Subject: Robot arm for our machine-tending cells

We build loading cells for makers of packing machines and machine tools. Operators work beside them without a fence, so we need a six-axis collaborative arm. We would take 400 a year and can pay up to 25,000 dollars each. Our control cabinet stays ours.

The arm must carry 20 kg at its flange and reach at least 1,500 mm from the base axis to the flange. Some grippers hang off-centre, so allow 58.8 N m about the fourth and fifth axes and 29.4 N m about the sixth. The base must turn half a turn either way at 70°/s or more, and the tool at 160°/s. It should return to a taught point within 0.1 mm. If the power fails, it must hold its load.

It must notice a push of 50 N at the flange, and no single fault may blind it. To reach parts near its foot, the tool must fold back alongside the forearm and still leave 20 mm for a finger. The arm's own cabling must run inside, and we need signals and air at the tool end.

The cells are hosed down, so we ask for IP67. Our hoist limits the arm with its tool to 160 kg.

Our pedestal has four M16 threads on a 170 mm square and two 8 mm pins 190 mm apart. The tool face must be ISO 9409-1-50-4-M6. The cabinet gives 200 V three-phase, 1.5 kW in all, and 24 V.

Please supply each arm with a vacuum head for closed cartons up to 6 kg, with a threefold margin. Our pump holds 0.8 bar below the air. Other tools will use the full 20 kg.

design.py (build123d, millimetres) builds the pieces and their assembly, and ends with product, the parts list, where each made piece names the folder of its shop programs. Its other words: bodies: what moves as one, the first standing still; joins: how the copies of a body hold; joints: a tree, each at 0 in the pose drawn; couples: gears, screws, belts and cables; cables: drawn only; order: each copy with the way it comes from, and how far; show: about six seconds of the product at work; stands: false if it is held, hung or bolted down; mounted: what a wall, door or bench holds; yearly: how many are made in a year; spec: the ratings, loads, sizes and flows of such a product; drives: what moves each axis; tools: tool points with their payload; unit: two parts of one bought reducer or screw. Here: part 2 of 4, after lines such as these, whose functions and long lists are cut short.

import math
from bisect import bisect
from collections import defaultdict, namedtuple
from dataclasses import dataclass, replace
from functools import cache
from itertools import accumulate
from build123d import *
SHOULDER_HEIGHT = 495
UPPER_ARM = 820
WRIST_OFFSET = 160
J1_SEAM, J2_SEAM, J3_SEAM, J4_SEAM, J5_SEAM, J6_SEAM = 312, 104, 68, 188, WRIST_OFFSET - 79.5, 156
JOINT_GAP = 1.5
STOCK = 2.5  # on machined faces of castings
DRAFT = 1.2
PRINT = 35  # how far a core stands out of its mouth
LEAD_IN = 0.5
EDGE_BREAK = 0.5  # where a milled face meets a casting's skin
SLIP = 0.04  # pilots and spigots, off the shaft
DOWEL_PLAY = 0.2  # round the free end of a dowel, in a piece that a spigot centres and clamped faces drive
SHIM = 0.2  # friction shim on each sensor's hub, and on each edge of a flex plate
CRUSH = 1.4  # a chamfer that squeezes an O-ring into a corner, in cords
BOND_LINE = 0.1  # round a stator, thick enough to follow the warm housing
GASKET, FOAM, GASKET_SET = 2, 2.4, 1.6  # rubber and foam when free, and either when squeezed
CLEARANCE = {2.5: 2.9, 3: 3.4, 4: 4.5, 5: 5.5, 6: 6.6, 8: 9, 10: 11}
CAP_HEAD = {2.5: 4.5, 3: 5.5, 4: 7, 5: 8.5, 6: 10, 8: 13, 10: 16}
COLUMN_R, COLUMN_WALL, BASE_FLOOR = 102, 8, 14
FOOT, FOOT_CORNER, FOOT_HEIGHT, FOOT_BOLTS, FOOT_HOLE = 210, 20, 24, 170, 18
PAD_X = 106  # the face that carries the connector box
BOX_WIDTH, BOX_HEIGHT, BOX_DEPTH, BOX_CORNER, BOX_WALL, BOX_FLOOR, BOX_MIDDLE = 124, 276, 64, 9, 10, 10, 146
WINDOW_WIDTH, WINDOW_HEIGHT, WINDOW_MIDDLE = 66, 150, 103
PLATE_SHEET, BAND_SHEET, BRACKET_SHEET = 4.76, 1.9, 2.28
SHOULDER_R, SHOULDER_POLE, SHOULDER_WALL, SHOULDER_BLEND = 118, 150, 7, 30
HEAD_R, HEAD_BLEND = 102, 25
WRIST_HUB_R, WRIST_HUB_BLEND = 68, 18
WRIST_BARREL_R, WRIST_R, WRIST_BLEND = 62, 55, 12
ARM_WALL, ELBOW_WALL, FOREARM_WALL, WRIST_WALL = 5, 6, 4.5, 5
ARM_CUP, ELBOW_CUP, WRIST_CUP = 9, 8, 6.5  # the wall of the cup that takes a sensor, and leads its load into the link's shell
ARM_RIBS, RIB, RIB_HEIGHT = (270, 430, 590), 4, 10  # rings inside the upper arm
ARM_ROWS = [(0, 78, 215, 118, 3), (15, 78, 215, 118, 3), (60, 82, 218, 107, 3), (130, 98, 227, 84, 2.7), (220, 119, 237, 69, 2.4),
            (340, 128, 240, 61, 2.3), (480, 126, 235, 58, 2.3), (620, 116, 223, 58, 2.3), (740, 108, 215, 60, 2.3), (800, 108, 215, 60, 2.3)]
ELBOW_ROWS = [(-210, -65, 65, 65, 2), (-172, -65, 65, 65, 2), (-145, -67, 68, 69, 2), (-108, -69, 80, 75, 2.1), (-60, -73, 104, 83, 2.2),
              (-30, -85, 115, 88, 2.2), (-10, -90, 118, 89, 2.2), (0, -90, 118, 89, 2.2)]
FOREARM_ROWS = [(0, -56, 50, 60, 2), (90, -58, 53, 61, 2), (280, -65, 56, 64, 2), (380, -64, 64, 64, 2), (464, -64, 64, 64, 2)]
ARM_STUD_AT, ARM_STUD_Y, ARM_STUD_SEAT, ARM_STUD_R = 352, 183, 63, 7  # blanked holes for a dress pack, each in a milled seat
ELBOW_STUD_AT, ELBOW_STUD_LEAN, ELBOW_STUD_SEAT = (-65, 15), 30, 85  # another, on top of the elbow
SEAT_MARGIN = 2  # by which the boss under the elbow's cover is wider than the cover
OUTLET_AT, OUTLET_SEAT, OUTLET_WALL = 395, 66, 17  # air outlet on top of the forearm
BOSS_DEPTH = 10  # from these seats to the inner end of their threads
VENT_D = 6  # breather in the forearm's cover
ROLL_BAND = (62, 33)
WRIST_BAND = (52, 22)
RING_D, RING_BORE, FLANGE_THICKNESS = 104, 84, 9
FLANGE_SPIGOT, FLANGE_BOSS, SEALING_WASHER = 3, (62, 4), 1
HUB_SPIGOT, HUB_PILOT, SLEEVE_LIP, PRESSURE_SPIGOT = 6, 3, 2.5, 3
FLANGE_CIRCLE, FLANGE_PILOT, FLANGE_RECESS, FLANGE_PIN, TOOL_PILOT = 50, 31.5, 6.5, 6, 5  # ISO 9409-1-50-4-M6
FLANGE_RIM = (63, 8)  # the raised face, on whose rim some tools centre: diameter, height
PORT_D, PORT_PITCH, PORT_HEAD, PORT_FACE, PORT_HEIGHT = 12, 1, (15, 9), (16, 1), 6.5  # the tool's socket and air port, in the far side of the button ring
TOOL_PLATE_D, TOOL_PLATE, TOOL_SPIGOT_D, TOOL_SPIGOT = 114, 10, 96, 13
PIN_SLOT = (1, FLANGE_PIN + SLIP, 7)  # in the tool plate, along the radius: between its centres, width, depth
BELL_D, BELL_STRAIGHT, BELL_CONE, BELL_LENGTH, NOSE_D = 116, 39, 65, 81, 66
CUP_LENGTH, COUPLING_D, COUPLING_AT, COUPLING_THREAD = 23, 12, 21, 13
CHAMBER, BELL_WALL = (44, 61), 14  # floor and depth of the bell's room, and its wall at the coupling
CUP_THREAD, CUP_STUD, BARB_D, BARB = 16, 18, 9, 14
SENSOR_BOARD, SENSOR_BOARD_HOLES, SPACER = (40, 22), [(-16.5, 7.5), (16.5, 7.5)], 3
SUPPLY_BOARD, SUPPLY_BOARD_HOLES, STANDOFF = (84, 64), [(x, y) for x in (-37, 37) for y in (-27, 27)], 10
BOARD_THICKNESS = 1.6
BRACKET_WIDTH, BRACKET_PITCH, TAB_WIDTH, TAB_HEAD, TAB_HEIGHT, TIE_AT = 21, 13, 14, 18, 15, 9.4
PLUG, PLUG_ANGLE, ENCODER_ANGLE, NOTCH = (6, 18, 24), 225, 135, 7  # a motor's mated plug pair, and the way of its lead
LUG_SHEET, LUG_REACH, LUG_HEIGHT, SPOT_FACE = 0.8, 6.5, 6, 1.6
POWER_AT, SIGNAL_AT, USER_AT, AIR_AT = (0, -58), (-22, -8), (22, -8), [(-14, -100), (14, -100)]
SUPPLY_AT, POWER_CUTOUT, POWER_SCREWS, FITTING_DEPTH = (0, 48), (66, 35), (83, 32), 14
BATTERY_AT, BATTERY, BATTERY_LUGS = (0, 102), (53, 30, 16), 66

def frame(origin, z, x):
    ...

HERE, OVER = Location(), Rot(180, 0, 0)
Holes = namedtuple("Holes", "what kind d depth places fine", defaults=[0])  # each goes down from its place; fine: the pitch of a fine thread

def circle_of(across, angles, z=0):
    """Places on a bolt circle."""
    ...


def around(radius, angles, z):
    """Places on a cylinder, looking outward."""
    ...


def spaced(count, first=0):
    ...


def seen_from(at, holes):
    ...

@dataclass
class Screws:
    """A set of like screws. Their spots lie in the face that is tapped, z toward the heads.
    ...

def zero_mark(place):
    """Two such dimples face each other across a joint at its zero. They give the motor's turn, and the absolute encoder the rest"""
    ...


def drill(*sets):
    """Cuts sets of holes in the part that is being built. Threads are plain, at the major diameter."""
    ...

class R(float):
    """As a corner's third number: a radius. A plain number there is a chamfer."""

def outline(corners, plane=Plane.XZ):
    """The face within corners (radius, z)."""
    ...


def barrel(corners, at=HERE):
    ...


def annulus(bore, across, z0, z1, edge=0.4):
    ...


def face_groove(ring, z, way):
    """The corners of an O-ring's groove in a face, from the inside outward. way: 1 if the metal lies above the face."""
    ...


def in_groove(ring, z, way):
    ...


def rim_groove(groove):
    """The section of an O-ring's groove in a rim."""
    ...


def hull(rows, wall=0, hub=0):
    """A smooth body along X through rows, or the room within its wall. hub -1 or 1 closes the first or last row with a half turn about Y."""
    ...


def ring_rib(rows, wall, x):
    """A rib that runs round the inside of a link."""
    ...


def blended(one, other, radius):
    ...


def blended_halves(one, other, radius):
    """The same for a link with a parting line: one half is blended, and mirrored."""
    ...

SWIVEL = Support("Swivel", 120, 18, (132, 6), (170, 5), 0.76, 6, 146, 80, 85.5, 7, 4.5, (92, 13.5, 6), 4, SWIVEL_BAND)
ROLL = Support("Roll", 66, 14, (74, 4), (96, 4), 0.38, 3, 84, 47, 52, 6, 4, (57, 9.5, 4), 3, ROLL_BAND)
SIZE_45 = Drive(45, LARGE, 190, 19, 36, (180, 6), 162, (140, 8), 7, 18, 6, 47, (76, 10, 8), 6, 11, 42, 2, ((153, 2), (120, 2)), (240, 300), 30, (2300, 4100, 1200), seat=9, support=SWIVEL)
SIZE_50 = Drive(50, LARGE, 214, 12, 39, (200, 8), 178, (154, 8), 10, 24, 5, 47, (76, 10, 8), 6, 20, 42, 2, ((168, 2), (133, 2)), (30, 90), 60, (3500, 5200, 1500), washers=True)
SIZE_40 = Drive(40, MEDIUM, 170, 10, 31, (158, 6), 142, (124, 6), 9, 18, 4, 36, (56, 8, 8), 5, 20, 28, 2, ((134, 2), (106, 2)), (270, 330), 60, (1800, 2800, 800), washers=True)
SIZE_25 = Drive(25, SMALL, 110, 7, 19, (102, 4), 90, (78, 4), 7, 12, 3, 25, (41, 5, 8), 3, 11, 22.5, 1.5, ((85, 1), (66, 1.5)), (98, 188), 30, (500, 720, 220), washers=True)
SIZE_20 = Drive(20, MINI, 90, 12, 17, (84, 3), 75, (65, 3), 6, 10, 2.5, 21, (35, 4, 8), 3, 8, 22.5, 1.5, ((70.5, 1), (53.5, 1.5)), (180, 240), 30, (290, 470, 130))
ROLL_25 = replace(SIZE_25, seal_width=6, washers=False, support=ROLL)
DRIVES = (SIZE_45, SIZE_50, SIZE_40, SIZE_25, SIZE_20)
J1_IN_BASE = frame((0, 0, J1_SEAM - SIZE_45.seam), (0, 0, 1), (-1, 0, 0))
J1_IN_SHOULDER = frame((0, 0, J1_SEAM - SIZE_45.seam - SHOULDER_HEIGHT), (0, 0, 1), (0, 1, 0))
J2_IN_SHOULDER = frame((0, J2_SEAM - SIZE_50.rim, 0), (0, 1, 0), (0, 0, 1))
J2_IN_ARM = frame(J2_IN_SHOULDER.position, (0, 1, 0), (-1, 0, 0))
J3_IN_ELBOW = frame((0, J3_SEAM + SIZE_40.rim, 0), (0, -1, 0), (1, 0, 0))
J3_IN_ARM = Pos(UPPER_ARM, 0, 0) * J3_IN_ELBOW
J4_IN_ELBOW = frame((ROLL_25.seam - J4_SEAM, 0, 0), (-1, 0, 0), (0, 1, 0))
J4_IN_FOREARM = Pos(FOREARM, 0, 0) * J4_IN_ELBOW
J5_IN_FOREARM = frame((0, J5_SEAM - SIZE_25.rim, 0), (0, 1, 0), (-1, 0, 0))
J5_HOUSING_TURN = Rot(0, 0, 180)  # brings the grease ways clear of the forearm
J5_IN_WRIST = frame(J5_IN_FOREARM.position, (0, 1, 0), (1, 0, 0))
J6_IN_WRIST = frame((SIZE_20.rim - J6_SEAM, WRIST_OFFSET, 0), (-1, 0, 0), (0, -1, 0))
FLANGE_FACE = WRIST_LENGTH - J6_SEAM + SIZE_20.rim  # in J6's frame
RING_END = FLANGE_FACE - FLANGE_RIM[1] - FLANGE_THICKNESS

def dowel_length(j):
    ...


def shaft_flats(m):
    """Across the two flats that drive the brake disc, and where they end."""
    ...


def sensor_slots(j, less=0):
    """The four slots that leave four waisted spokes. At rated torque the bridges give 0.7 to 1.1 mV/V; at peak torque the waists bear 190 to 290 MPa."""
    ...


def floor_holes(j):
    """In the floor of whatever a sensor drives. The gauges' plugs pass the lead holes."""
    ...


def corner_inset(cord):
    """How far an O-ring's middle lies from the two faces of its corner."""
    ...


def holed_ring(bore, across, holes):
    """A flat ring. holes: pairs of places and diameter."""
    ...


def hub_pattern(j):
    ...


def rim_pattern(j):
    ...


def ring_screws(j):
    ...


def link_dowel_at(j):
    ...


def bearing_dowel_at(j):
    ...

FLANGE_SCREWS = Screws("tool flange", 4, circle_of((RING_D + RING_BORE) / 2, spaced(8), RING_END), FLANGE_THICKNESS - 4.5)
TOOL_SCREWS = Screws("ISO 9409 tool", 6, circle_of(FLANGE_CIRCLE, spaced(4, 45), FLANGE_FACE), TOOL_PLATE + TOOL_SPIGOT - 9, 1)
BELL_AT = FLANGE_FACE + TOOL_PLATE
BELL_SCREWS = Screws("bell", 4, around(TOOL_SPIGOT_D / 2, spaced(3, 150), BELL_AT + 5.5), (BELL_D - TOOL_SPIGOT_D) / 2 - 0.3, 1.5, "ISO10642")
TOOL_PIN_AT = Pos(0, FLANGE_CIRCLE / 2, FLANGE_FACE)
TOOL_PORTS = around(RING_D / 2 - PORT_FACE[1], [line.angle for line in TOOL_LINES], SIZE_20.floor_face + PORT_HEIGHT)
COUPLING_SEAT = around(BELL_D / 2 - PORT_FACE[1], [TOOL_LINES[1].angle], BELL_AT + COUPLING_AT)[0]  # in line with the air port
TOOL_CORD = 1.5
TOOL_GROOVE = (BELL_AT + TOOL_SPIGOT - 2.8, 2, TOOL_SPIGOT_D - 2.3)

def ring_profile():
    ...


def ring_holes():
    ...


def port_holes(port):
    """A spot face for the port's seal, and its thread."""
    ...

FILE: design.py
def make_button_ring():
    with BuildPart() as part:
        revolve(outline(ring_profile()), Axis.Z)
        drill(*ring_holes())
        for port in TOOL_PORTS:
            drill(*port_holes(port))
    return part.part


def flange_profile():
    spigot, c, floor, boss, back = (RING_BORE - SLIP) / 2, LEAD_IN, FLANGE_FACE - FLANGE_RECESS, FLANGE_BOSS[0] / 2, RING_END - FLANGE_BOSS[1]
    rim, foot = (FLANGE_RIM[0] - SLIP) / 2, RING_END + FLANGE_THICKNESS
    return [(FLANGE_PILOT / 2, FLANGE_FACE, c), (FLANGE_PILOT / 2, floor), (0, floor), (0, back), (boss, back, 0.3), (boss, RING_END - FLANGE_SPIGOT),
            (spigot, RING_END - FLANGE_SPIGOT, c), (spigot, RING_END), (RING_D / 2, RING_END, 0.8), (RING_D / 2, foot, 0.8), (rim, foot), (rim, FLANGE_FACE, c)]


def flange_holes():
    return [*FLANGE_SCREWS.sunk(FLANGE_THICKNESS), TOOL_SCREWS.tapped(), Holes("ISO 9409 pin", "ream", FLANGE_PIN, 6, [TOOL_PIN_AT])]


def make_tool_flange():
    with BuildPart() as part:
        revolve(outline(flange_profile()), Axis.Z)
        drill(*flange_holes())
    return part.part


def tool_plate_profile():
    pilot, spigot, c = (FLANGE_PILOT - SLIP) / 2, (TOOL_SPIGOT_D - SLIP) / 2, LEAD_IN
    return [(0, BELL_AT + TOOL_SPIGOT), (0, FLANGE_FACE - TOOL_PILOT), (pilot, FLANGE_FACE - TOOL_PILOT, c), (pilot, FLANGE_FACE), (TOOL_PLATE_D / 2, FLANGE_FACE, 1),
            (TOOL_PLATE_D / 2, BELL_AT, 1), (spigot, BELL_AT), (spigot, BELL_AT + TOOL_SPIGOT, c)]


def tool_plate_holes():
    under_washers = replace(TOOL_SCREWS, grip=TOOL_SCREWS.grip - SEALING_WASHER)
    return [*under_washers.sunk(TOOL_PLATE + TOOL_SPIGOT), BELL_SCREWS.tapped()]


def make_tool_plate():
    """Its pilot centres it. The ISO 9409 pin lies in a radial slot, and only clocks it."""
    with BuildPart() as part:
        revolve(outline(tool_plate_profile()), Axis.Z)
        revolve(rim_groove(TOOL_GROOVE), Axis.Z, mode=Mode.SUBTRACT)
        with BuildSketch(TOOL_PIN_AT):
            SlotCenterToCenter(*PIN_SLOT[:2], rotation=90)
        extrude(amount=PIN_SLOT[2], mode=Mode.SUBTRACT)
        drill(*tool_plate_holes())
    return part.part


def bell_profile():
    z, seat, room, step = BELL_AT, TOOL_SPIGOT_D / 2, BELL_D / 2 - BELL_WALL, BELL_AT + TOOL_SPIGOT + 0.5
    return [(CUP_THREAD / 2, z + BELL_LENGTH), (CUP_THREAD / 2, z + CHAMBER[1]), (CHAMBER[0] / 2, z + CHAMBER[1]), (room, z + BELL_STRAIGHT - 4),
            (room, step), (seat, step), (seat, z, 0.8),
            (BELL_D / 2, z, 0.8), (BELL_D / 2, z + BELL_STRAIGHT + 3, R(14)), (NOSE_D / 2, z + BELL_CONE, R(6)), (NOSE_D / 2, z + BELL_LENGTH, 0.8)]


def bell_holes():
    return [*BELL_SCREWS.sunk(BELL_SCREWS.grip), Holes("coupling", "counterbore", *PORT_FACE, [COUPLING_SEAT * Pos(0, 0, PORT_FACE[1])]),
            Holes("coupling", "tap through", COUPLING_D, BELL_WALL + 0.5, [COUPLING_SEAT], PORT_PITCH)]


def make_vacuum_bell():
    with BuildPart() as part:
        revolve(outline(bell_profile()), Axis.Z)
        drill(*bell_holes())
    return part.part


# ------------------------------------------------------------------ round covers
@dataclass(eq=False)
class Cover:
    """Its screws' shoulders stop on the casting, so the plastic bears only the foam gasket's light squeeze."""

    name: str
    radius: float
    dome: list
    opening: float
    d: float
    count: int
    vent: float = 0
    wall: float = 3

    def __post_init__(self):
        spots = circle_of(self.radius + self.opening, spaced(self.count, 180 / self.count))
        self.screws = Screws("cover", self.d, spots, GASKET_SET + self.wall, 1.3, "DIN923")
        self.shoulder_d, self.head_d = self.d + 1.5, self.d + 4.5


LARGE_COVER = Cover("large", 78, [(45, 31, R(110))], 66, 4, 6)
HUB_COVER = Cover("hub", 61, [(59, 11.5, R(11)), (17, 20, R(130))], 53, 3, 4, VENT_D)
SMALL_COVER = Cover("small", 54, [(31, 18, R(78))], 45, 3, 4)
COVERS = (LARGE_COVER, HUB_COVER, SMALL_COVER)

SHOULDER_COVER_AT = frame((0, -120.5, 0), (0, -1, 0), (0, 0, 1))
ARM_HUB_COVER_AT = frame((0, 224, 0), (0, 1, 0), (-1, 0, 0))
ARM_HEAD_COVER_AT = frame((UPPER_ARM, 222, 0), (0, 1, 0), (1, 0, 0))
ELBOW_COVER_AT = frame((0, -73, 0), (0, -1, 0), (1, 0, 0))
FOREARM_COVER_AT = frame((0, -75, 0), (0, -1, 0), (-1, 0, 0))
WRIST_COVER_AT = frame((0, WRIST_OFFSET + 57.5, 0), (0, 1, 0), (1, 0, 0))


def cover_bodies(c):
    """The outer body with its screw wells, the room under it, and the holes."""
    side = [(c.radius, 0), (c.radius - 0.025, 2), *c.dome, (0, c.dome[-1][1])]
    normals = [Vector(a[1] - b[1], b[0] - a[0]).normalized() for a, b in zip(side, side[1:])]
    moved = [Vector(*p[:2]) + (u + v) * (c.wall / (1 + u.dot(v))) for p, u, v in zip(side[1:-1], normals, normals[1:])]
    inner = [(q.X, q.Y, *(R(r - c.wall) for r in p[2:])) for p, q in zip(side[1:-1], moved)]
    well, top = c.head_d + 2.5, 30
    with BuildPart() as outer:
        revolve(outline([(0, 0), *side]), Axis.Z)
        with BuildSketch(Plane.XY.offset(top)), Locations(*c.screws.spots), Locations((6, 0)):
            SlotCenterToCenter(12, well)
        extrude(amount=c.wall - top, taper=1.5, mode=Mode.SUBTRACT)
    with BuildPart() as room:
        revolve(outline([(0, 0), (inner[0][0] + 0.05, 0), *inner, (0, side[-1][1] - c.wall)]), Axis.Z)
        with BuildSketch(Plane.XY.offset(top)), Locations(*c.screws.spots), Locations((6, 0)):
            SlotCenterToCenter(12, well + 4.4)
        extrude(amount=-top - 1, taper=1.5, mode=Mode.SUBTRACT)
    vent = [Solid.make_cylinder(c.vent / 2 + 0.1, c.wall + 1, Plane.XY.offset(c.dome[-1][1] - c.wall - 1))] if c.vent else []
    return outer.part, room.part, [*[Solid.make_cylinder(c.shoulder_d / 2 + 0.2, c.wall, Plane(s)) for s in c.screws.spots], *vent]


def make_cover(c):
    outer, room, holes = cover_bodies(c)
    with BuildPart() as part:
        add(outer)
        add([room, *holes], mode=Mode.SUBTRACT)
    return part.part


def make_cover_gasket(c):
    with BuildPart() as part:
        with BuildSketch():
            Circle(c.radius - 0.3)
            Circle(c.opening, mode=Mode.SUBTRACT)
            with Locations(*c.screws.spots):
                Circle(c.shoulder_d / 2 - 0.1, mode=Mode.SUBTRACT)
        extrude(amount=FOAM)
    return part.part


# ------------------------------------------------------------------ cast links
# A machined end of a link, z out of the metal: the face and how far round it is cut, steps (diameter, floor, lead-in),
# a seat on the outside (radius, shoulder), the core that leaves the mouth open, a clamp's groove behind the seat (radius, flank),
# and the rims that are broken (radius, level, degrees of each that stand free).
End = namedtuple("End", "name at face reach steps seat mouth neck rims", defaults=[None, ()])
Link = namedtuple("Link", "skin room ends holes")


def drive_end(name, j, at, reach, seat=None):
    """The well that takes a drive."""
    pilot, well = j.motor.pilot_d / 2 - STOCK, j.well_d / 2 - STOCK
    mouth = [(0, -j.seat_ring - 6), (pilot, -j.seat_ring - 6), (pilot, j.seat + STOCK, R(2)), (well, j.seat + STOCK + 0.5, R(3)), (well, j.rim + PRINT), (0, j.rim + PRINT + 8)]
    steps = [(j.seal_d, j.ring_top - SLEEVE_LIP - 1 if j.support else j.rim - j.seal_width - 0.5, 0.8), (j.well_d, j.seat, 0), (j.motor.pilot_d, -j.seat_ring - 4, LEAD_IN)]
    return End(name, at, j.rim, reach, steps, seat, mouth)


def rimmed(end, radius, sweep=360):
    """An end whose outer edge lies open to the hand, as does the nose of a band's seat. The sweep lies evenly about the end's x."""
    nose = [(end.seat[0], end.face, 360)] if end.seat and not end.neck else []
    return end._replace(rims=[*nose, (radius, end.seat[1] if end.seat else end.face, sweep)])


def drive_wall(j, at, radius):
    """The metal round a drive's well."""
    return barrel([(0, 2 - j.seat_ring), (radius, -1 - j.seat_ring, R(4)), (radius, j.rim + 60), (0, j.rim + 60)], at)


def driven_end(name, j, at, reach):
    """The recess that takes a sensor."""
    bore, recess = j.motor.spigot_d / 2 - STOCK, j.recess_d / 2 - STOCK
    mouth = [(0, -j.floor_face - 8), (bore, -j.floor_face - 8), (bore, STOCK - j.hub_face, R(3)), (recess, STOCK + 1.5 - j.hub_face, R(3)),
             (recess, PRINT - j.next_face), (0, PRINT + 8 - j.next_face)]
    return End(name, at * OVER, -j.next_face, reach, [(j.recess_d, -j.hub_face, 0.8), (j.motor.spigot_d, -j.floor_face - 4, LEAD_IN)], None, mouth)


def driven_wall(j, at, boss, reach, wall, flare=14):
    """The floor that a sensor is bolted to, and the wall behind the link's flat face."""
    cup = j.recess_d / 2 + wall
    return barrel([(0, j.face - 70), (reach, j.face - 70), (reach, j.next_face + wall), (cup + 3, j.next_face + wall + 3, R(3)), (cup, j.hub_face + wall, R(3)),
                   (min(boss + flare, cup - 4), j.hub_face + wall + 1.5), (boss, j.floor_face + STOCK, R(4)), (0, j.floor_face + STOCK + 1.5)], at)


def cover_end(name, c, at, reach, floor=None, depth=16):
    """The opening under a cover; floor is the diameter and depth of a face that is milled through it."""
    bore = c.opening - STOCK
    return End(name, at, 0, reach, [(2 * c.opening, -depth, LEAD_IN), *([(*floor, 0)] if floor else [])], None, [(0, -depth - 2), (bore, -depth - 2), (bore, PRINT), (0, PRINT + 8)])


def cover_wall(c, at):
    return barrel([(0, -10), (c.radius + 1, -12.5, R(4)), (c.radius + 14, 2), (c.radius + 14, 50), (0, 50)], at)


def thread_boss(seat, d):
    """The metal inside a thin wall that gives a tapped hole its length."""
    return barrel([(0, -BOSS_DEPTH), (d + 1, -BOSS_DEPTH, R(3)), (d + 1 + BOSS_DEPTH, 0), (0, 0)], seat)


def clamped_end(name, j, at, reach):
    """The flange that a clamp draws against a hub."""
    s, bore = j.support, j.support.spigot_d / 2 - STOCK
    mouth = [(0, -j.shoulder - 12), (bore, -j.shoulder - 12), (bore, PRINT - j.split), (0, PRINT + 8 - j.split)]
    return End(name, at * OVER, -j.split, reach, [(s.spigot_d, -j.shoulder - 12, CRUSH * j.cord)], (s.tip_r, -j.shoulder), mouth, (s.neck_r, -j.split - s.flange))


def clamped_holes(j, at):
    d = j.support.dowel
    fit = ("drill", d + DOWEL_PLAY) if j.support is ROLL else ("ream", d)  # the roll hub's close spigot alone centres the forearm
    return seen_from(at, [Holes("link dowel", *fit, d, [link_dowel_at(j) * OVER])])


def seat_holes(j, at, radius, plug=6):
    """In the link round a drive: its screws, its dowel, and a plug over each grease way but on the elbow"""
    return seen_from(at, [j.fixed_screws.tapped(), Holes("clocking dowel", "ream", j.dowel, dowel_length(j) - j.dowel + 1, [j.clock_at]),
                          Holes("grease plug", "tap through", plug, radius - j.well_d / 2, around(radius, j.ways, j.way_z))])


def marked(skin, at, angle, z):
    """A zero mark on a link's skin, square to it."""
    ray = (at * around(0, [angle], z)[0]).z_axis
    point, normal = max(skin.find_intersection_points(ray), key=lambda hit: hit[0].dot(ray.direction))
    return zero_mark(Plane(point, z_dir=normal).location)


def machining(end):
    """What the mill takes off at one end."""
    side, z = [], end.face
    for d, floor, lead in end.steps:
        side, z = side + [(d / 2, z, lead) if lead else (d / 2, z), (d / 2, floor)], floor
    outer = [(end.reach, end.face)]
    if end.seat:
        r, shoulder = end.seat
        groove = [(end.neck[0], shoulder), end.neck, (r, end.neck[1])] if end.neck else [(r, shoulder)]
        outer = [(end.reach, shoulder), *groove, (r, end.face)]
    return barrel([(0, end.face + 90), (end.reach, end.face + 90), *outer, *side, (0, z)], end.at)


def rim_edges(part, at, r, z):
    back = at.inverse()
    spots = {edge: [(back * Pos(edge @ t)).position for t in (0.1, 0.4, 0.7)] for edge in part.edges()}
    return [edge for edge, points in spots.items() if all(abs(p.Z - z) < 0.01 and abs(math.hypot(p.X, p.Y) - r) < 1 for p in points)]


def rim_arc(at, r, z, sweep):
    """The break of a rim that runs out into a blend."""
    section = outline([(r - EDGE_BREAK - 1, z + 1), (r + 1, z + 1), (r + 1, z - EDGE_BREAK - 1)], Plane.XZ.rotated((0, 0, -sweep / 2)))
    return Solid.revolve(section, sweep, Axis.Z).moved(at)


def cored(room, ends):
    return room.fuse(*[barrel(e.mouth, e.at) for e in ends if e.mouth])


def make_link(link):
    with BuildPart() as part:
        add(link.skin)
        add(link.room, mode=Mode.SUBTRACT)
        for end in link.ends:
            add(machining(end), mode=Mode.SUBTRACT)
            for r, z, sweep in end.rims:
                if sweep < 360:
                    add(rim_arc(end.at, r, z, sweep), mode=Mode.SUBTRACT)
                else:
                    chamfer(rim_edges(part, end.at, r, z), EDGE_BREAK)
        drill(*link.holes)
    return part.part


def along_y(x, seam):
    return frame((x, 0, 0), (0, 1, 0), seam)


LEAK_PORT = Holes("leak test port", "tap through", 10, SHOULDER_R - SIZE_50.well_d / 2, [J2_IN_SHOULDER * around(SHOULDER_R, [270], 55)[0]])
BOX_IN_BASE = frame((PAD_X + GASKET_SET, 0, BOX_MIDDLE), (1, 0, 0), (0, 1, 0))
BOX_SCREWS = Screws("connector box", 5, [Pos(x, y, -GASKET_SET) for x in (-42, 42) for y in (-116, 0, 116)], GASKET_SET + BOX_FLOOR - 2)
PLATE_SCREWS = Screws("connector plate", 4, [Pos(s * (BOX_WIDTH - BOX_WALL) / 2, y, BOX_DEPTH) for s in (-1, 1) for y in (-123, -41, 41, 123)], GASKET_SET + PLATE_SHEET, 1.4, "ISO7380")
PAD_WIDTH, PAD_TOP = BOX_WIDTH - 2, BOX_MIDDLE + BOX_HEIGHT / 2
EARTH_SCREW = Screws("earth", 5, [frame((93, SPOT_FACE - PAD_WIDTH / 2, PAD_TOP - 12), (0, -1, 0), (0, 0, -1))], 2, 1.5, "ISO7380")
STUD_SCREWS = Screws("dress pack", 6, [Pos(ARM_STUD_AT, ARM_STUD_Y) * turn * Pos(0, 0, ARM_STUD_SEAT) for turn in (HERE, OVER)], 0, 1.3, "ISO7380")
ELBOW_STUD = Holes("dress pack", "tap through", 6, BOSS_DEPTH, [Pos(*ELBOW_STUD_AT) * Rot(ELBOW_STUD_LEAN, 0, 0) * Pos(0, 0, ELBOW_STUD_SEAT)])
OUTLET_SPOT = Pos(OUTLET_AT, 0, OUTLET_SEAT)
OUTLET_PORT = Holes("air outlet", "tap through", 10, OUTLET_WALL, [OUTLET_SPOT])


def earth_holes(screw, through=0):
    """The lug lies on a serrated washer, in a spot face that is kept free of paint."""
    return [Holes("earth spot face", "counterbore", 12, SPOT_FACE, [s * Pos(0, 0, SPOT_FACE) for s in screw.spots]), screw.tapped(through)]


def window_core():
    """The way from the base into the connector box."""
    with BuildPart() as core:
        with BuildSketch(Plane.YZ.offset(50)), Locations((0, WINDOW_MIDDLE)):
            SlotOverall(WINDOW_HEIGHT, WINDOW_WIDTH, rotation=90)
        extrude(amount=PAD_X + PRINT - 50)
        chamfer(core.faces().sort_by(Axis.X)[-1].edges(), 8)
    return core.part


@cache
def base():
    j, lean, half = SIZE_45, math.tan(math.radians(DRAFT)), FOOT / 2
    with BuildPart() as foot:
        plan = [(-half - lean * half, 0), (-half, -half, R(FOOT_CORNER)), (half, -half, R(FOOT_CORNER)), (half, half, R(FOOT_CORNER)), (-half, half, R(FOOT_CORNER))]
        extrude(outline(plan, Plane.XY.offset(-10)), 50, dir=(0, 0, 1))
        extrude(outline([(-FOOT, -10), (FOOT, -10), (FOOT, FOOT_HEIGHT - lean * FOOT), (0, FOOT_HEIGHT), (-FOOT, FOOT_HEIGHT - lean * FOOT)], Plane.YZ), FOOT, both=True, mode=Mode.INTERSECT)
    with BuildPart() as pad:
        side = PAD_WIDTH / 2
        extrude(outline([(-side, -10), (side, -10), (side, PAD_TOP - lean * side, R(BOX_CORNER)), (0, PAD_TOP), (-side, PAD_TOP - lean * side, R(BOX_CORNER))], Plane.YZ), PAD_X + 10, dir=(1, 0, 0))
    column = barrel([(0, -10), (COLUMN_R + 2, -10), (COLUMN_R + 2, FOOT_HEIGHT + 1), (COLUMN_R, FOOT_HEIGHT + 10), (COLUMN_R, J1_SEAM + 10), (0, J1_SEAM + 10)])
    skin = column.fuse(foot.part, pad.part)
    inner, under = COLUMN_R - COLUMN_WALL, J1_IN_BASE.position.Z - j.seat_ring
    ends = [rimmed(drive_end("J1 well", j, J1_IN_BASE, COLUMN_R + 6), COLUMN_R), End("underside", OVER, 0, 150, [], None, None),
            End("box face", BOX_IN_BASE, -GASKET_SET, 170, [], None, None)]
    room = barrel([(0, BASE_FLOOR - 3), (inner, BASE_FLOOR, R(10)), (inner, under - 2, R(6)), (0, under + 2)]).fuse(window_core())
    holes = [*seat_holes(j, J1_IN_BASE, COLUMN_R, 8), marked(column, J1_IN_BASE, 300, j.rim - 5), *seen_from(BOX_IN_BASE, [BOX_SCREWS.tapped()]), *earth_holes(EARTH_SCREW),
             Holes("M16 floor bolt", "drill", FOOT_HOLE, FOOT_HEIGHT, [Pos(x * FOOT_BOLTS / 2, y * FOOT_BOLTS / 2) * OVER for x in (-1, 1) for y in (-1, 1)]),
             Holes("floor pin", "ream", 8, 10, [Pos(0, s * 95) * OVER for s in (-1, 1)])]
    return Link(skin, cored(room, ends), ends, holes)


@cache
def shoulder():
    j, r, inner, neck = SIZE_50, SHOULDER_R, SHOULDER_R - SHOULDER_WALL, COLUMN_R - SHOULDER_WALL
    axis, bottom, behind = along_y(0, (0, 0, 1)), J1_SEAM - SHOULDER_HEIGHT - 10, J2_IN_SHOULDER.position.Y - j.seat_ring
    skin = blended(barrel([(0, 160), (r, 160), (r, -SHOULDER_POLE, R(r)), (0, -SHOULDER_POLE)], axis),
                   barrel([(0, bottom), (COLUMN_R, bottom), (COLUMN_R, 0), (0, 0)], Rot(0, 0, 90)), SHOULDER_BLEND)
    ends = [rimmed(drive_end("J2 well", j, J2_IN_SHOULDER, 150), r, 290), cover_end("cover seat", LARGE_COVER, SHOULDER_COVER_AT, 100),
            rimmed(clamped_end("J1 flange", SIZE_45, J1_IN_SHOULDER, COLUMN_R + 8), COLUMN_R)]
    above, collar = J1_IN_SHOULDER.position.Z + SIZE_45.shoulder + 6, SWIVEL.spigot_d / 2 - STOCK - 1
    room = barrel([(0, above), (collar, above), (neck, above + 16, R(8)), (neck, 0), (0, 0)], Rot(0, 0, 90)).cut(drive_wall(j, J2_IN_SHOULDER, r - 1))
    room = room.fuse(barrel([(0, -110), (81, -107, R(6)), (inner, -74, R(100)), (inner, behind, R(6)), (0, behind + 4)], axis))
    holes = [*seat_holes(j, J2_IN_SHOULDER, r), LEAK_PORT, *seen_from(SHOULDER_COVER_AT, [LARGE_COVER.screws.tapped()]), *clamped_holes(SIZE_45, J1_IN_SHOULDER),
             marked(skin, J1_IN_SHOULDER, 30, SIZE_45.shoulder + 4), marked(skin, J2_IN_SHOULDER, 60, j.rim - 5)]
    return Link(skin, cored(room, ends), ends, holes)


def floor_depth(j, joint_at, cover_at):
    """How far a sensor's floor lies under the cover's face."""
    return (cover_at.inverse() * joint_at * Pos(0, 0, j.floor_face)).position.Z

@cache
def upper_arm():
    j, c, head_axis, inner = SIZE_40, LARGE_COVER, along_y(UPPER_ARM, (1, 0, 0)), HEAD_R - ARM_WALL
    head = barrel([(0, 40), (HEAD_R, 40), (HEAD_R, 190, R(110)), (55, 252), (0, 252)], head_axis)
    boss = barrel([(0, -32), (c.radius + 9, -32), (c.radius + 0.5, 0), (c.radius - 1, 8), (0, 8)], ARM_HUB_COVER_AT)
    studs = [barrel([(0, -7), (13, -7), (ARM_STUD_R, 0), (0, 0)], s) for s in STUD_SCREWS.spots]
    skin = blended_halves(hull(ARM_ROWS, hub=-1), head, HEAD_BLEND).fuse(boss, *studs)
    ends = [driven_end("J2 recess", SIZE_50, J2_IN_ARM, 190), rimmed(drive_end("J3 well", j, J3_IN_ARM, HEAD_R + 6), HEAD_R),
            cover_end("hub cover seat", c, ARM_HUB_COVER_AT, 88, (124, floor_depth(SIZE_50, J2_IN_ARM, ARM_HUB_COVER_AT)), depth=22), cover_end("head cover seat", c, ARM_HEAD_COVER_AT, 120)]
    behind = J3_IN_ARM.position.Y + j.seat_ring
    room = hull(ARM_ROWS, ARM_WALL, hub=-1).cut(driven_wall(SIZE_50, J2_IN_ARM, 56, 240, ARM_CUP), cover_wall(c, ARM_HUB_COVER_AT), *[thread_boss(s, STUD_SCREWS.d) for s in STUD_SCREWS.spots],
                                                drive_wall(j, J3_IN_ARM, inner + 2), cover_wall(c, ARM_HEAD_COVER_AT), *[ring_rib(ARM_ROWS, ARM_WALL, x) for x in ARM_RIBS])
    room = room.fuse(barrel([(0, behind - 4), (inner, behind, R(6)), (inner, 181, R(100)), (80, 209, R(4)), (0, 213)], head_axis))
    holes = [*seen_from(J2_IN_ARM, floor_holes(SIZE_50)), *seat_holes(j, J3_IN_ARM, HEAD_R), STUD_SCREWS.tapped(BOSS_DEPTH),
             marked(skin, J2_IN_ARM, 240, SIZE_50.next_face + 6), marked(skin, J3_IN_ARM, 300, j.rim - 5),
             *seen_from(ARM_HUB_COVER_AT, [c.screws.tapped()]), *seen_from(ARM_HEAD_COVER_AT, [c.screws.tapped()])]
    return Link(skin, cored(room, ends), ends, holes)


@cache
def elbow():
    """Its nose runs on under the band, and holds J4's joint seal."""
    j, c, seat = ROLL_25, SMALL_COVER, SMALL_COVER.radius + SEAT_MARGIN
    skin = hull(ELBOW_ROWS, hub=1).fuse(barrel([(0, -10), (seat + 4, -10), (seat - 3.2, 8), (0, 8)], ELBOW_COVER_AT))
    ends = [driven_end("J3 recess", SIZE_40, J3_IN_ELBOW, 172), drive_end("J4 well", j, J4_IN_ELBOW, 72, (ROLL_BAND[0] - JOINT_GAP, j.seam)),
            cover_end("cover seat", c, ELBOW_COVER_AT, 76, (89, floor_depth(SIZE_40, J3_IN_ELBOW, ELBOW_COVER_AT)))]
    cup, floor, sweep = SIZE_40.recess_d / 2 + ELBOW_CUP, SIZE_40.hub_face + ELBOW_CUP, 210  # a blend fills the crevice between the sensor's cup and the hub's wall
    blend = Solid.revolve(outline([(cup - 7, floor - 7), (cup + 5, floor - 7), (cup + 5, floor + 2.5), (cup - 7, floor - 0.5)], Plane.XZ.rotated((0, 0, -sweep / 2))), sweep, Axis.Z)
    room = hull(ELBOW_ROWS, ELBOW_WALL, hub=1).cut(driven_wall(SIZE_40, J3_IN_ELBOW, 44.5, 170, ELBOW_CUP, 2), blend.moved(J3_IN_ELBOW),
                                                   cover_wall(c, ELBOW_COVER_AT), drive_wall(j, J4_IN_ELBOW, 90), thread_boss(*ELBOW_STUD.places, ELBOW_STUD.d))
    holes = [*seen_from(J3_IN_ELBOW, floor_holes(SIZE_40)), *seat_holes(j, J4_IN_ELBOW, 71), ELBOW_STUD, *seen_from(ELBOW_COVER_AT, [c.screws.tapped()]),
             marked(skin, J3_IN_ELBOW, 30, SIZE_40.next_face + 5), marked(skin, J4_IN_ELBOW, 60, j.seam - 5)]
    return Link(skin, cored(room, ends), ends, holes)


@cache
def forearm():
    j, c, axis, inner = SIZE_25, HUB_COVER, along_y(0, (-1, 0, 0)), WRIST_HUB_R - FOREARM_WALL
    hub = barrel([(0, 120), (WRIST_HUB_R, 120), (WRIST_HUB_R, -30, R(200)), (57.5, -100), (0, -100)], axis)
    skin = blended_halves(hull(FOREARM_ROWS), hub, WRIST_HUB_BLEND).fuse(barrel([(0, -5.5), (14, -5.5), (9, 0), (0, 0)], OUTLET_SPOT))
    ends = [rimmed(drive_end("J5 well", j, J5_IN_FOREARM, 100), WRIST_HUB_R), cover_end("cover seat", c, FOREARM_COVER_AT, 100),
            rimmed(clamped_end("J4 flange", ROLL_25, J4_IN_FOREARM, 70), FOREARM_ROWS[-1][3] - EDGE_BREAK / 2)]  # the draft draws the skin in a little
    behind, root, collar = J5_IN_FOREARM.position.Y - j.seat_ring, ROLL_25.shoulder + 6, ROLL.spigot_d / 2 - STOCK - 1
    room = hull(FOREARM_ROWS, FOREARM_WALL).cut(drive_wall(j, J5_IN_FOREARM, inner + 2), cover_wall(c, FOREARM_COVER_AT), thread_boss(OUTLET_SPOT, OUTLET_PORT.d),
                                                barrel([(0, 0), (70, 0), (70, root + 60), (55, root + 8, R(6)), (collar, root), (0, root)], J4_IN_FOREARM))
    room = room.fuse(barrel([(0, -66), (inner - 5, -62, R(3)), (inner, -22, R(100)), (inner, behind, R(4)), (0, behind + 3)], axis))
    holes = [*seat_holes(j, J5_IN_FOREARM * J5_HOUSING_TURN, WRIST_HUB_R), *seen_from(FOREARM_COVER_AT, [c.screws.tapped()]), *clamped_holes(ROLL_25, J4_IN_FOREARM),
             OUTLET_PORT, marked(skin, J4_IN_FOREARM, 60, ROLL_25.shoulder + 4), marked(skin, J5_IN_FOREARM, 300, j.rim - 5)]
    return Link(skin, cored(room, ends), ends, holes)


@cache
def wrist():
    j, c, axis, r = SIZE_20, SMALL_COVER, Pos(0, WRIST_OFFSET, 0) * along_y(0, (1, 0, 0)), WRIST_BARREL_R
    middle = J6_IN_WRIST.position.X
    skin = blended(barrel([(0, -117), (r, -117), (r, 33, R(60)), (44, 91), (0, 91)], axis),
                   barrel([(0, middle), (WRIST_R, middle), (WRIST_R, j.rim + 10), (0, j.rim + 10)], J6_IN_WRIST), WRIST_BLEND)
    ends = [rimmed(driven_end("J5 recess", SIZE_25, J5_IN_WRIST, 90), r), rimmed(drive_end("J6 well", j, J6_IN_WRIST, WRIST_R + 6, (WRIST_BAND[0], j.rim - WRIST_BAND[1])), WRIST_R),
            cover_end("cover seat", c, WRIST_COVER_AT, 90, (89, floor_depth(SIZE_25, J5_IN_WRIST, WRIST_COVER_AT)))]
    inner = WRIST_R - WRIST_WALL
    room = barrel([(0, -75), (r - WRIST_WALL, -75), (r - WRIST_WALL, 32, R(50)), (50, 51), (0, 51)], axis)
    room = room.fuse(barrel([(0, middle), (inner, middle), (inner, -1 - j.seat_ring, R(4)), (0, 2 - j.seat_ring)], J6_IN_WRIST))
    room = room.cut(driven_wall(SIZE_25, J5_IN_WRIST, 39, 75, WRIST_CUP), cover_wall(c, WRIST_COVER_AT))
    holes = [*seen_from(J5_IN_WRIST, floor_holes(SIZE_25)), *seat_holes(j, J6_IN_WRIST, WRIST_R), *seen_from(WRIST_COVER_AT, [c.screws.tapped()]),
             marked(skin, J5_IN_WRIST, 120, SIZE_25.next_face + 5), marked(skin, J6_IN_WRIST, 210, j.rim - WRIST_BAND[1] - 4)]
    return Link(skin, cored(room, ends), ends, holes)


def make_base():
    with BuildPart() as part:
        add(make_link(base()))
        underside, box_face = part.faces().sort_by(Axis.Z)[0], part.faces().sort_by(Axis.X)[-1]
        chamfer(underside.outer_wire().edges() + box_face.outer_wire().edges(), EDGE_BREAK)
        bolt_holes = part.faces().filter_by(GeomType.CYLINDER).filter_by(lambda face: face.radius == FOOT_HOLE / 2)
        chamfer([hole.edges().sort_by(Axis.Z)[-1] for hole in bolt_holes], EDGE_BREAK)
    return part.part


def make_shoulder():
    return make_link(shoulder())


def make_upper_arm():
    return make_link(upper_arm())


def make_elbow():
    return make_link(elbow())


def make_forearm():
    return make_link(forearm())


def make_wrist():
    return make_link(wrist())


# ------------------------------------------------------------------ connector box
PLATE_IN_BOX = Pos(0, 0, BOX_DEPTH + GASKET_SET)
POWER_SOCKET_SCREWS = Screws("power socket", 4, [Pos(*POWER_AT, PLATE_SHEET) * Pos(x * POWER_SCREWS[0] / 2, y * POWER_SCREWS[1] / 2) for x in (-1, 1) for y in (-1, 1)], 4, 1)
SUPPLY_IN_PLATE = Pos(*SUPPLY_AT) * Rot(0, 180, 0)
BATTERY_IN_PLATE = Pos(*BATTERY_AT) * Rot(0, 180, 0)
SUPPLY_SCREWS = Screws("supply board", 3, [SUPPLY_IN_PLATE * Pos(x, y, STANDOFF - PLATE_SHEET) for x, y in SUPPLY_BOARD_HOLES], BOARD_THICKNESS, 1.4)
BATTERY_SCREWS = Screws("battery", 3, [BATTERY_IN_PLATE * Pos(s * BATTERY_LUGS / 2, 0) for s in (-1, 1)], 3, 1)


BOX_EARTH_SCREW = replace(EARTH_SCREW, spots=[frame((-38, 66, BOX_FLOOR - SPOT_FACE), (0, 0, 1), (0, -1, 0))])


def box_casting(stock=0):
    with BuildPart() as part:
        with BuildSketch(Plane.XY.offset(-stock)):
            grown = 2 * (BOX_DEPTH + stock) * math.tan(math.radians(DRAFT))
            RectangleRounded(BOX_WIDTH + grown, BOX_HEIGHT + grown, BOX_CORNER + grown / 2)
        extrude(amount=BOX_DEPTH + 2 * stock, taper=DRAFT)
        with BuildSketch(Plane.XY.offset(BOX_FLOOR)):
            RectangleRounded(BOX_WIDTH - 2 * BOX_WALL - 3, BOX_HEIGHT - 2 * BOX_WALL - 3, 6)
        extrude(amount=BOX_DEPTH, taper=-1.5, mode=Mode.SUBTRACT)
        fillet(part.edges().filter_by_position(Axis.Z, BOX_FLOOR - 0.1, BOX_FLOOR + 0.1), 3)
        with BuildSketch(Plane.XY.offset(-5)), Locations((0, WINDOW_MIDDLE - BOX_MIDDLE)):
            SlotOverall(WINDOW_HEIGHT, WINDOW_WIDTH, rotation=90)
        extrude(amount=BOX_FLOOR + 6, taper=-2, mode=Mode.SUBTRACT)
    return part.part


def box_holes():
    return [*BOX_SCREWS.sunk(BOX_FLOOR + GASKET_SET), PLATE_SCREWS.tapped(), *earth_holes(BOX_EARTH_SCREW, BOX_FLOOR - SPOT_FACE)]


def make_connector_box():
    with BuildPart() as part:
        add(box_casting())
        back, *_, rim = part.faces().filter_by(Plane.XY).sort_by(Axis.Z)
        chamfer([*back.outer_wire().edges(), *rim.outer_wire().edges()], EDGE_BREAK)
        drill(*box_holes())
    return part.part


def box_gasket_sketch():
    with BuildSketch() as sketch:
        RectangleRounded(BOX_WIDTH - 4, BOX_HEIGHT - 4, BOX_CORNER)
        with Locations((0, WINDOW_MIDDLE - BOX_MIDDLE)):
            SlotOverall(WINDOW_HEIGHT + 2, WINDOW_WIDTH + 2, rotation=90, mode=Mode.SUBTRACT)
        with Locations(*[tuple(s.position)[:2] for s in BOX_SCREWS.spots]):
            Circle(CLEARANCE[BOX_SCREWS.d] / 2, mode=Mode.SUBTRACT)
    return sketch.sketch


def plate_gasket_sketch():
    with BuildSketch() as sketch:
        RectangleRounded(BOX_WIDTH - 0.6, BOX_HEIGHT - 0.6, BOX_CORNER)
        RectangleRounded(BOX_WIDTH - 2 * BOX_WALL, BOX_HEIGHT - 2 * BOX_WALL, 7, mode=Mode.SUBTRACT)
        with Locations(*[tuple(s.position)[:2] for s in PLATE_SCREWS.spots]):
            Circle(CLEARANCE[PLATE_SCREWS.d] / 2, mode=Mode.SUBTRACT)
    return sketch.sketch


def make_box_gasket():
    with BuildPart() as part:
        extrude(box_gasket_sketch(), GASKET)
    return part.part


def make_plate_gasket():
    with BuildPart() as part:
        extrude(plate_gasket_sketch(), GASKET)
    return part.part


def plate_sketch():
    with BuildSketch() as sketch:
        RectangleRounded(BOX_WIDTH, BOX_HEIGHT, BOX_CORNER)
        with Locations(POWER_AT):
            RectangleRounded(*POWER_CUTOUT, 3, mode=Mode.SUBTRACT)  # for a size 10B rectangular power socket
        for places, d in (([SIGNAL_AT, USER_AT], 16.4), (AIR_AT, 12.4)):
            with Locations(*places):
                Circle(d / 2, mode=Mode.SUBTRACT)
    return sketch.sketch


def plate_holes():
    return [POWER_SOCKET_SCREWS.tapped(PLATE_SHEET), BATTERY_SCREWS.tapped(PLATE_SHEET), *seen_from(PLATE_IN_BOX.inverse(), [PLATE_SCREWS.passing()._replace(depth=PLATE_SHEET)]),
            Holes("clinch standoff", "drill", 4.2, PLATE_SHEET, [SUPPLY_IN_PLATE * Pos(p) for p in SUPPLY_BOARD_HOLES])]


def make_connector_plate():
    with BuildPart() as part:
        extrude(plate_sketch(), PLATE_SHEET)
        drill(*plate_holes())
    return part.part


# ------------------------------------------------------------------ bought pieces, to their outer sizes
def turned(corners, *holes):
    with BuildPart() as part:
        revolve(outline(corners), Axis.Z)
        drill(*holes)
    return part.part


def with_socket(corners, key, top):
    with BuildPart() as part:
        revolve(outline(corners), Axis.Z)
        with BuildSketch(Plane.XY.offset(top)):
            RegularPolygon(key / 2, 6, major_radius=False)
        extrude(amount=-0.55 * key, mode=Mode.SUBTRACT)
    return part.part


def make_screw(d, length):
    head = CAP_HEAD[d] / 2
    return with_socket([(0, -length), (d / 2, -length, 0.08 * d), (d / 2, 0), (head, 0), (head, d, 0.1 * d), (0, d)], {2.5: 2, 3: 2.5, 4: 3, 5: 4, 6: 5, 8: 6, 10: 8}[d], d)


def make_button_screw(d, length):
    head, high = {3: 2.85, 4: 3.8, 5: 4.75, 6: 5.25}[d], 0.55 * d
    return with_socket([(0, -length), (d / 2, -length, 0.08 * d), (d / 2, 0), (head, 0), (head, 0.08 * d), (0.72 * head, high, R(0.5 * d)), (0, high)], {3: 2, 4: 2.5, 5: 3, 6: 4}[d], high)


def make_sunk_screw(d, length):
    return with_socket([(0, -length), (d / 2, -length, 0.08 * d), (d / 2, -0.62 * d), (1.12 * d, 0), (0, 0)], {4: 2.5, 5: 3, 6: 4}[d], 0)


def make_shoulder_screw(c):
    d, grip, length, head = c.d, c.screws.grip, c.screws.length, c.head_d / 2
    return with_socket([(0, -length), (d / 2, -length, 0.08 * d), (d / 2, -grip), (c.shoulder_d / 2, -grip), (c.shoulder_d / 2, 0), (head, 0), (head, 0.6 * d, 0.4), (0, 0.6 * d)],
                       {3: 2, 4: 2.5}[d], 0.6 * d)


def make_set_screw(d, length):
    return with_socket([(0, -length), (d / 2, -length, 0.12 * d), (d / 2, 0), (0, 0)], d / 2, 0)


def make_grease_plug(d, length):
    return with_socket([(0, -length), (d / 2, -length, 0.4), (d / 2, 0), (0, 0)], d / 2, 0)


def make_washer(bore, across, thickness):
    return turned([(bore / 2, 0), (across / 2, 0), (across / 2, thickness), (bore / 2, thickness)])


def make_dowel(d, length):
    return turned([(0, 0), (d / 2, 0, d / 10), (d / 2, length, d / 10), (0, length)])


def make_lock_nut(d, across):
    with BuildPart() as part:
        with BuildSketch():
            RegularPolygon(across / 2, 6, major_radius=False)
            Circle(d / 2, mode=Mode.SUBTRACT)
        extrude(amount=d / 2)
    return part.part


def make_o_ring(bore, cord):
    with BuildPart() as part:
        Torus((bore + cord) / 2, cord / 2)
    return part.part


def drive_rings(j):
    """A drive's O-rings: their sizes, and where they lie."""
    housing, (face, lid) = (j.output_d - 3, j.cord), j.face_rings
    rings = {f"Housing O-ring {j.size}": (housing, in_groove(housing, j.flange, 1)),
             f"Face O-ring {j.size}": (face, in_groove(face, j.face, -1)), f"Lid O-ring {j.size}": (lid, in_groove(lid, j.face - 2.5, -1))}
    if not j.support:
        rings[f"Sensor O-ring {j.size}"] = ((round(j.groove[2]), j.cord), Pos(0, 0, j.groove[0]))
    else:
        rings[f"{j.support.name} hub O-ring"] = ((j.support.spigot_d, j.cord), Pos(0, 0, j.split + corner_inset(j.cord)))
    return rings


O_RINGS = {"Flange O-ring": (RING_BORE, TOOL_CORD), "Tool O-ring": (round(TOOL_GROOVE[2]), TOOL_CORD),
           **{name: ring for j in (*DRIVES, ROLL_25) for name, (ring, _) in drive_rings(j).items()}}


def make_lip_seal(shaft, across, width, outer_lip=False):
    r, out = shaft / 2, across / 2
    case = min(1.4, (out - r) / 3)
    back = [(r + 0.3, width), (r - 0.1, width - 0.3), (r + 0.4, 0.65 * width)] if outer_lip else [(r + 0.3, width)]
    return turned([*back, (r - 0.2, 0.35 * width), (r + 1, 0.2 * width), (r + case + 0.2, 0.7 * width), (out - case, 0.7 * width), (out - case, 0), (out, 0, 0.4), (out, width, 0.3)])


def make_joint_seal(j):
    """It lies over the second bearing and its screws, level with the link's rim, so that no water stands there."""
    return make_lip_seal(j.land_d, j.seal_d, j.seal_width, outer_lip=True)


def bearing_split(b):
    return (b.bore + b.across) / 2


def make_inner_ring(b):
    step, ball = 0.16 * (b.across - b.bore), bearing_split(b) / 2
    r = b.bore / 2 + step
    return turned([(b.bore / 2, 0, 0.4), (r, 0), (r, 1.5), (ball + step - 0.03, 1.5), (ball + step - 0.03, b.width - 1.5), (r, b.width - 1.5), (r, b.width), (b.bore / 2, b.width, 0.4)])


def make_outer_ring(b):
    step, ball = 0.16 * (b.across - b.bore), bearing_split(b) / 2
    r, shield = b.across / 2 - step, b.bore / 2 + step + 0.2
    return turned([(r, 0), (b.across / 2, 0, 0.4), (b.across / 2, b.width, 0.4), (r, b.width), (r, b.width - 0.5), (shield, b.width - 0.5), (shield, b.width - 1.47),
                   (ball + step, b.width - 1.47), (ball + step, 1.47), (shield, 1.47), (shield, 0.5), (r, 0.5)])


KEY_SCREW, KEYWAY = 6, 1.5  # a stator's M4 set screw: its length, and how deep its tip stands in the stack


def make_stator(m):
    """The set screw in its keyway holds it against turning, and earths it."""
    out, bore, z0, z1, w = m.stator_d / 2 - BOND_LINE, m.stator_bore / 2, m.stack_rear, m.stack_front, m.winding
    with BuildPart() as part:
        revolve(outline([(bore, z0), (bore + 1.5, z0), (bore + 1.5, z0 - w, R(2)), (out - 3, z0 - w, R(2)), (out - 3, z0), (out, z0), (out, z1, 0.4),
                         (out - 3, z1), (out - 3, z1 + w, R(2)), (bore + 1.5, z1 + w, R(2)), (bore + 1.5, z1), (bore, z1)]), Axis.Z)
        with Locations((m.stator_d / 2, 0, z1 - m.stack / 2)):
            Box(2 * KEYWAY, 4.05, m.stack + 2, mode=Mode.SUBTRACT)
    return part.part


def make_rotor(m):
    return turned(annulus(m.magnet_seat, m.stator_bore - 1.2, m.stack_rear, m.stack_front))


def make_brake(m):
    hub, disc, pilot = m.rear.bore / 2 + 3, m.brake[2] / 2 + 0.4, m.rear_pilot / 2
    with BuildPart() as part:
        revolve(outline([(disc, m.shield_back), (disc, m.shield_back - 4.6), (hub, m.shield_back - 4.6), (hub, m.brake_back + 1.2), (pilot, m.brake_back + 1.2),
                         (pilot, m.brake_back, 0.3), (m.rear_r, m.brake_back, 0.4), (m.rear_r, m.shield_back, 0.4)]), Axis.Z)
        with Locations(m.brake_socket):
            Box(6, 6, 6)
        drill(m.brake_screws.passing(m.brake[1]))
    return part.part


def make_brake_disc(m):
    across, hub, front = shaft_flats(m)[0] + 0.1, m.rear.bore / 2 + 2.5, m.shield_back - 0.2
    with BuildPart() as part:
        revolve(outline([(0, front), (m.brake[2] / 2, front), (m.brake[2] / 2, front - 4.2), (hub, front - 4.2), (hub, m.brake_back + 2), (0, m.brake_back + 2)]), Axis.Z)
        with BuildSketch():
            Circle(m.rear.bore / 2 - 0.45)
            Rectangle(m.rear.bore, across, mode=Mode.INTERSECT)
        extrude(amount=m.back, mode=Mode.SUBTRACT)
    return part.part


def make_encoder(m):
    front, back, room, bore, pilot = m.brake_back, m.encoder_back, m.code_d / 2 + 0.5, m.tube_d / 2 + 1.5, (m.rear_pilot - SLIP) / 2
    with BuildPart() as part:
        revolve(outline([(room, front + 1), (room, back + 1.4), (bore, back + 1.4), (bore, back), (room, back), (room, back - 1), (pilot, back - 1, 0.3), (pilot, back),
                         (m.rear_r, back, 0.4), (m.rear_r, front, 0.4), (pilot, front), (pilot, front + 1, 0.3)]), Axis.Z)
        with Locations(m.encoder_socket):
            Box(8, 9, 6)
        drill(m.brake_screws.passing(m.shield_back - back)._replace(depth=front - back))
    return part.part


def make_motor_code_ring(m):
    return turned(annulus(m.flats, m.code_d, m.brake_back - 5, m.brake_back - 1), m.code_screws[0])


def make_output_code_ring(m):
    """Its hub lies against the inner ring of the tube's bearing."""
    bore, out, front, back = m.tube_d / 2, m.code_d / 2, m.encoder_back - 0.6, m.encoder_back - 4.6
    return turned([(bore, front, 0.3), (bore, m.cap_floor), (bore + 0.9, m.cap_floor), (bore + 0.9, back), (out, back, 0.4), (out, front, 0.4)], m.code_screws[1])


def make_motor_socket():
    with BuildPart() as part:
        Box(*PLUG, align=(Align.CENTER, Align.CENTER, Align.MAX))
    return part.part


def make_plug_tie(m):
    """It goes round the brake and the motor's plug."""
    r, (thick, wide, _) = m.rear_r, PLUG
    corner = Vector(r + thick, wide / 2)
    touch = corner.normalized().rotate(Axis.Z, math.degrees(math.acos(r / corner.length))) * r
    with BuildPart() as part:
        with BuildSketch(Plane.XY.offset(m.brake_back + 1).rotated((0, 0, PLUG_ANGLE))):
            with BuildLine():
                Polyline(touch, corner, (corner.X, -corner.Y), (touch.X, -touch.Y))
                ThreePointArc((touch.X, -touch.Y), (-r, 0), touch)
            inside = make_face()
            offset(amount=0.8, kind=Kind.INTERSECTION)
            add(inside, mode=Mode.SUBTRACT)
        extrude(amount=3)
    return part.part


def roller_race(j, play, z=None):
    """The crossed rollers, as a ridge on the output."""
    r, z = j.output_d / 2 + play, z or j.flange + j.ring / 2 + 2
    return [(r, z - 4 - play), (r + 1.5, z - 2.5 - play), (r + 1.5, z + 2.5 + play), (r, z + 4 + play)]


def make_flexspline(j):
    z, top, r = j.flange, j.ring_top, j.spline_r
    return turned([(j.housing_spigot / 2, z, 0.4), *face_groove(O_RINGS[f"Housing O-ring {j.size}"], z, 1), (j.across / 2, z, 0.5),
                   (j.across / 2, top, 0.5), (j.output_d / 2 + 0.04, top), *roller_race(j, 0.04)[::-1], (j.output_d / 2 + 0.04, z + 3.5), (r, z + 3.5), (r, j.face - 3.5),
                   (r - 1, j.face - 3.5), (r - 1, z + 2.5), (j.housing_spigot / 2, z + 2.5)], j.fixed_screws.passing(top - j.seat)._replace(depth=j.ring), j.retaining_screws.passing(j.ring))


def make_circular_spline(j):
    z, r, teeth, floor = j.flange + 4.5, j.spline_r, j.motor.shaft_end + 3, j.face - 2.5
    return turned([(r + 2, z), (j.output_d / 2, z), *roller_race(j, 0), (j.output_d / 2, j.face, 0.4), *face_groove(j.face_rings[0], j.face, -1)[::-1], (j.lid_d / 2, j.face, 0.4),
                   (j.lid_d / 2, floor), *face_groove(j.face_rings[1], floor, -1)[::-1], (r + 0.1, floor), (r + 0.1, teeth), (r + 2, teeth)], j.output_screws.tapped())


def make_support_outer_ring(j):
    s, bore, low = j.support, j.output_d / 2 + 0.04, j.sleeve_top
    return turned([(bore, low, 0.6), (j.across / 2, low, 0.4), (j.across / 2, j.clamped, 0.4), (bore, j.clamped),
                   *roller_race(j, 0.04, low + s.outer / 2 + 1)[::-1]], j.fixed_screws.passing()._replace(depth=s.outer))


def make_support_inner_ring(j):
    s, out, pilot, step = j.support, j.output_d / 2, j.hub_pilot / 2, j.inner_top - HUB_PILOT
    return turned([(s.bore / 2, j.hub_face, 0.4), (out, j.hub_face, 0.3), *roller_race(j, 0, j.sleeve_top + s.outer / 2 + 1), (out, step, 0.4), (pilot, step),
                   (pilot, j.inner_top, 0.4), (s.bore / 2, j.inner_top, 0.4)], ring_screws(j).tapped(), Holes("dowel", "ream", s.dowel, s.dowel, [bearing_dowel_at(j)]))


def make_wave_generator(j):
    m, cam = j.motor, j.spline_r - 1.05
    z, pilot, hub = m.shaft_end, m.seal[0] / 2 + 0.02, m.seal[0] / 2 + 4
    return turned([(m.bore / 2, z + 4), (m.bore / 2, z), (pilot, z), (pilot, z - 3, 0.5), (hub, z - 3), (hub, z + 3), (cam, z + 3, 0.5),
                   (cam, j.face - 4, 0.5), (m.wave_recess / 2, j.face - 4, 0.5), (m.wave_recess / 2, z + 4)], m.wave_screws.passing())


def make_gauge_ring(j):
    """Two full bridges on one flexible ring, with a tail for each lead.

    Its eight tabs lay the gauges on the spokes' flanks, just inside the waists and at half height, where tilt strains them least."""
    top, middle = j.hub_face - 1, (j.hub_face - 1 + j.spoke_foot) / 2
    with BuildPart() as part:
        with BuildSketch(Plane.XY.offset(top)):
            Circle(j.spoke_r + 1.2)
            Circle(j.spoke_r - 1.2, mode=Mode.SUBTRACT)
            with PolarLocations((j.spoke_r + j.lead_r) / 2, 2, 150):
                Rectangle(abs(j.spoke_r - j.lead_r) + 3, 4)
        extrude(amount=0.3)
        with BuildSketch(Plane.XY.offset(middle - 1.5)):
            with PolarLocations(j.spoke_r - j.spoke_length / 5, 4):
                Rectangle(0.4 * j.spoke_length, j.spoke_width + j.spoke_length / 2)
            add(sensor_slots(j), mode=Mode.INTERSECT)
            add(sensor_slots(j, 0.2), mode=Mode.SUBTRACT)
        extrude(amount=top - middle + 1.8)
    return part.part


def make_friction_shim(j):
    """Diamond grit raises the hub's friction from 0.15 to 0.5, so that it holds three times the joint's peak torque."""
    with BuildPart() as part:
        extrude(holed_ring(j.motor.spigot_d + 0.4, 2 * j.hub_r - 1, hub_pattern(j)), SHIM)
    return part.part


def make_rim_shim(j):
    with BuildPart() as part:
        extrude(holed_ring(j.support.bore, j.hub_pilot - 1, rim_pattern(j)), SHIM)
    return part.part


def make_cable_tie(m):
    r, t = m.bracket[0], 0.8
    with BuildPart() as part:
        with BuildSketch(Plane.XY.offset(TIE_AT - 1.5)):
            for grown, mode in ((t, Mode.ADD), (0, Mode.SUBTRACT)):
                with BuildSketch(mode=mode):
                    Circle(r + grown)
                    with Locations(((r + BRACKET_SHEET) / 2, 0)):
                        Rectangle(r + BRACKET_SHEET + 2 * grown, TAB_WIDTH + 2 * grown)
        extrude(amount=3)
    return part.part


def make_cable_bush(m):
    """At the front it reaches through sensor and lid into the tube."""
    r = m.tube_bore / 2
    return turned([(r - 0.8, -r - 3), (r, -r - 3, 0.3), (r, 0), (r + 2.5, 0), (r + 2.5, 1.5, R(0.5)), (r - 0.8, 1.5, R(1.2))])


def make_spacer():
    return turned(annulus(2.7, 5, 0, SPACER, 0.2))


def make_sealing_washer():
    return turned(annulus(6.2, 9.9, 0, SEALING_WASHER, 0.1))


def make_standoff():
    return turned(annulus(3, 4.2, 0, STANDOFF, 0.1))


def make_power_socket():
    with BuildPart() as part:
        with BuildSketch():
            RectangleRounded(POWER_SCREWS[0] + 10, POWER_SCREWS[1] + 11, 4)
            with GridLocations(*POWER_SCREWS, 2, 2):
                Circle(CLEARANCE[4] / 2, mode=Mode.SUBTRACT)
        extrude(amount=4)
        with BuildSketch():
            RectangleRounded(POWER_CUTOUT[0] + 7, POWER_CUTOUT[1] + 8, 5)
        extrude(amount=24)
        with BuildSketch(Plane.XY.offset(24)):
            RectangleRounded(*POWER_CUTOUT, 3)
        extrude(amount=-10, mode=Mode.SUBTRACT)
        with BuildSketch():
            RectangleRounded(POWER_CUTOUT[0] - 1, POWER_CUTOUT[1] - 1, 3)
        extrude(amount=-FITTING_DEPTH)
    return part.part


def make_panel_fitting(thread, inside, head, outside, bore):
    """A round socket, button or coupling: its thread goes down from z = 0."""
    return turned([(0, -inside), (thread / 2, -inside, 0.5), (thread / 2, 0), (head / 2, 0), (head / 2, outside, 0.6),
                   *([(bore / 2, outside), (bore / 2, outside / 3), (0, outside / 3)] if bore else [(0, outside)])])


def make_battery():
    with BuildPart() as part:
        with BuildSketch(Plane.XY.offset(1)):
            RectangleRounded(*BATTERY[:2], 7)
        extrude(amount=BATTERY[2])
    return part.part
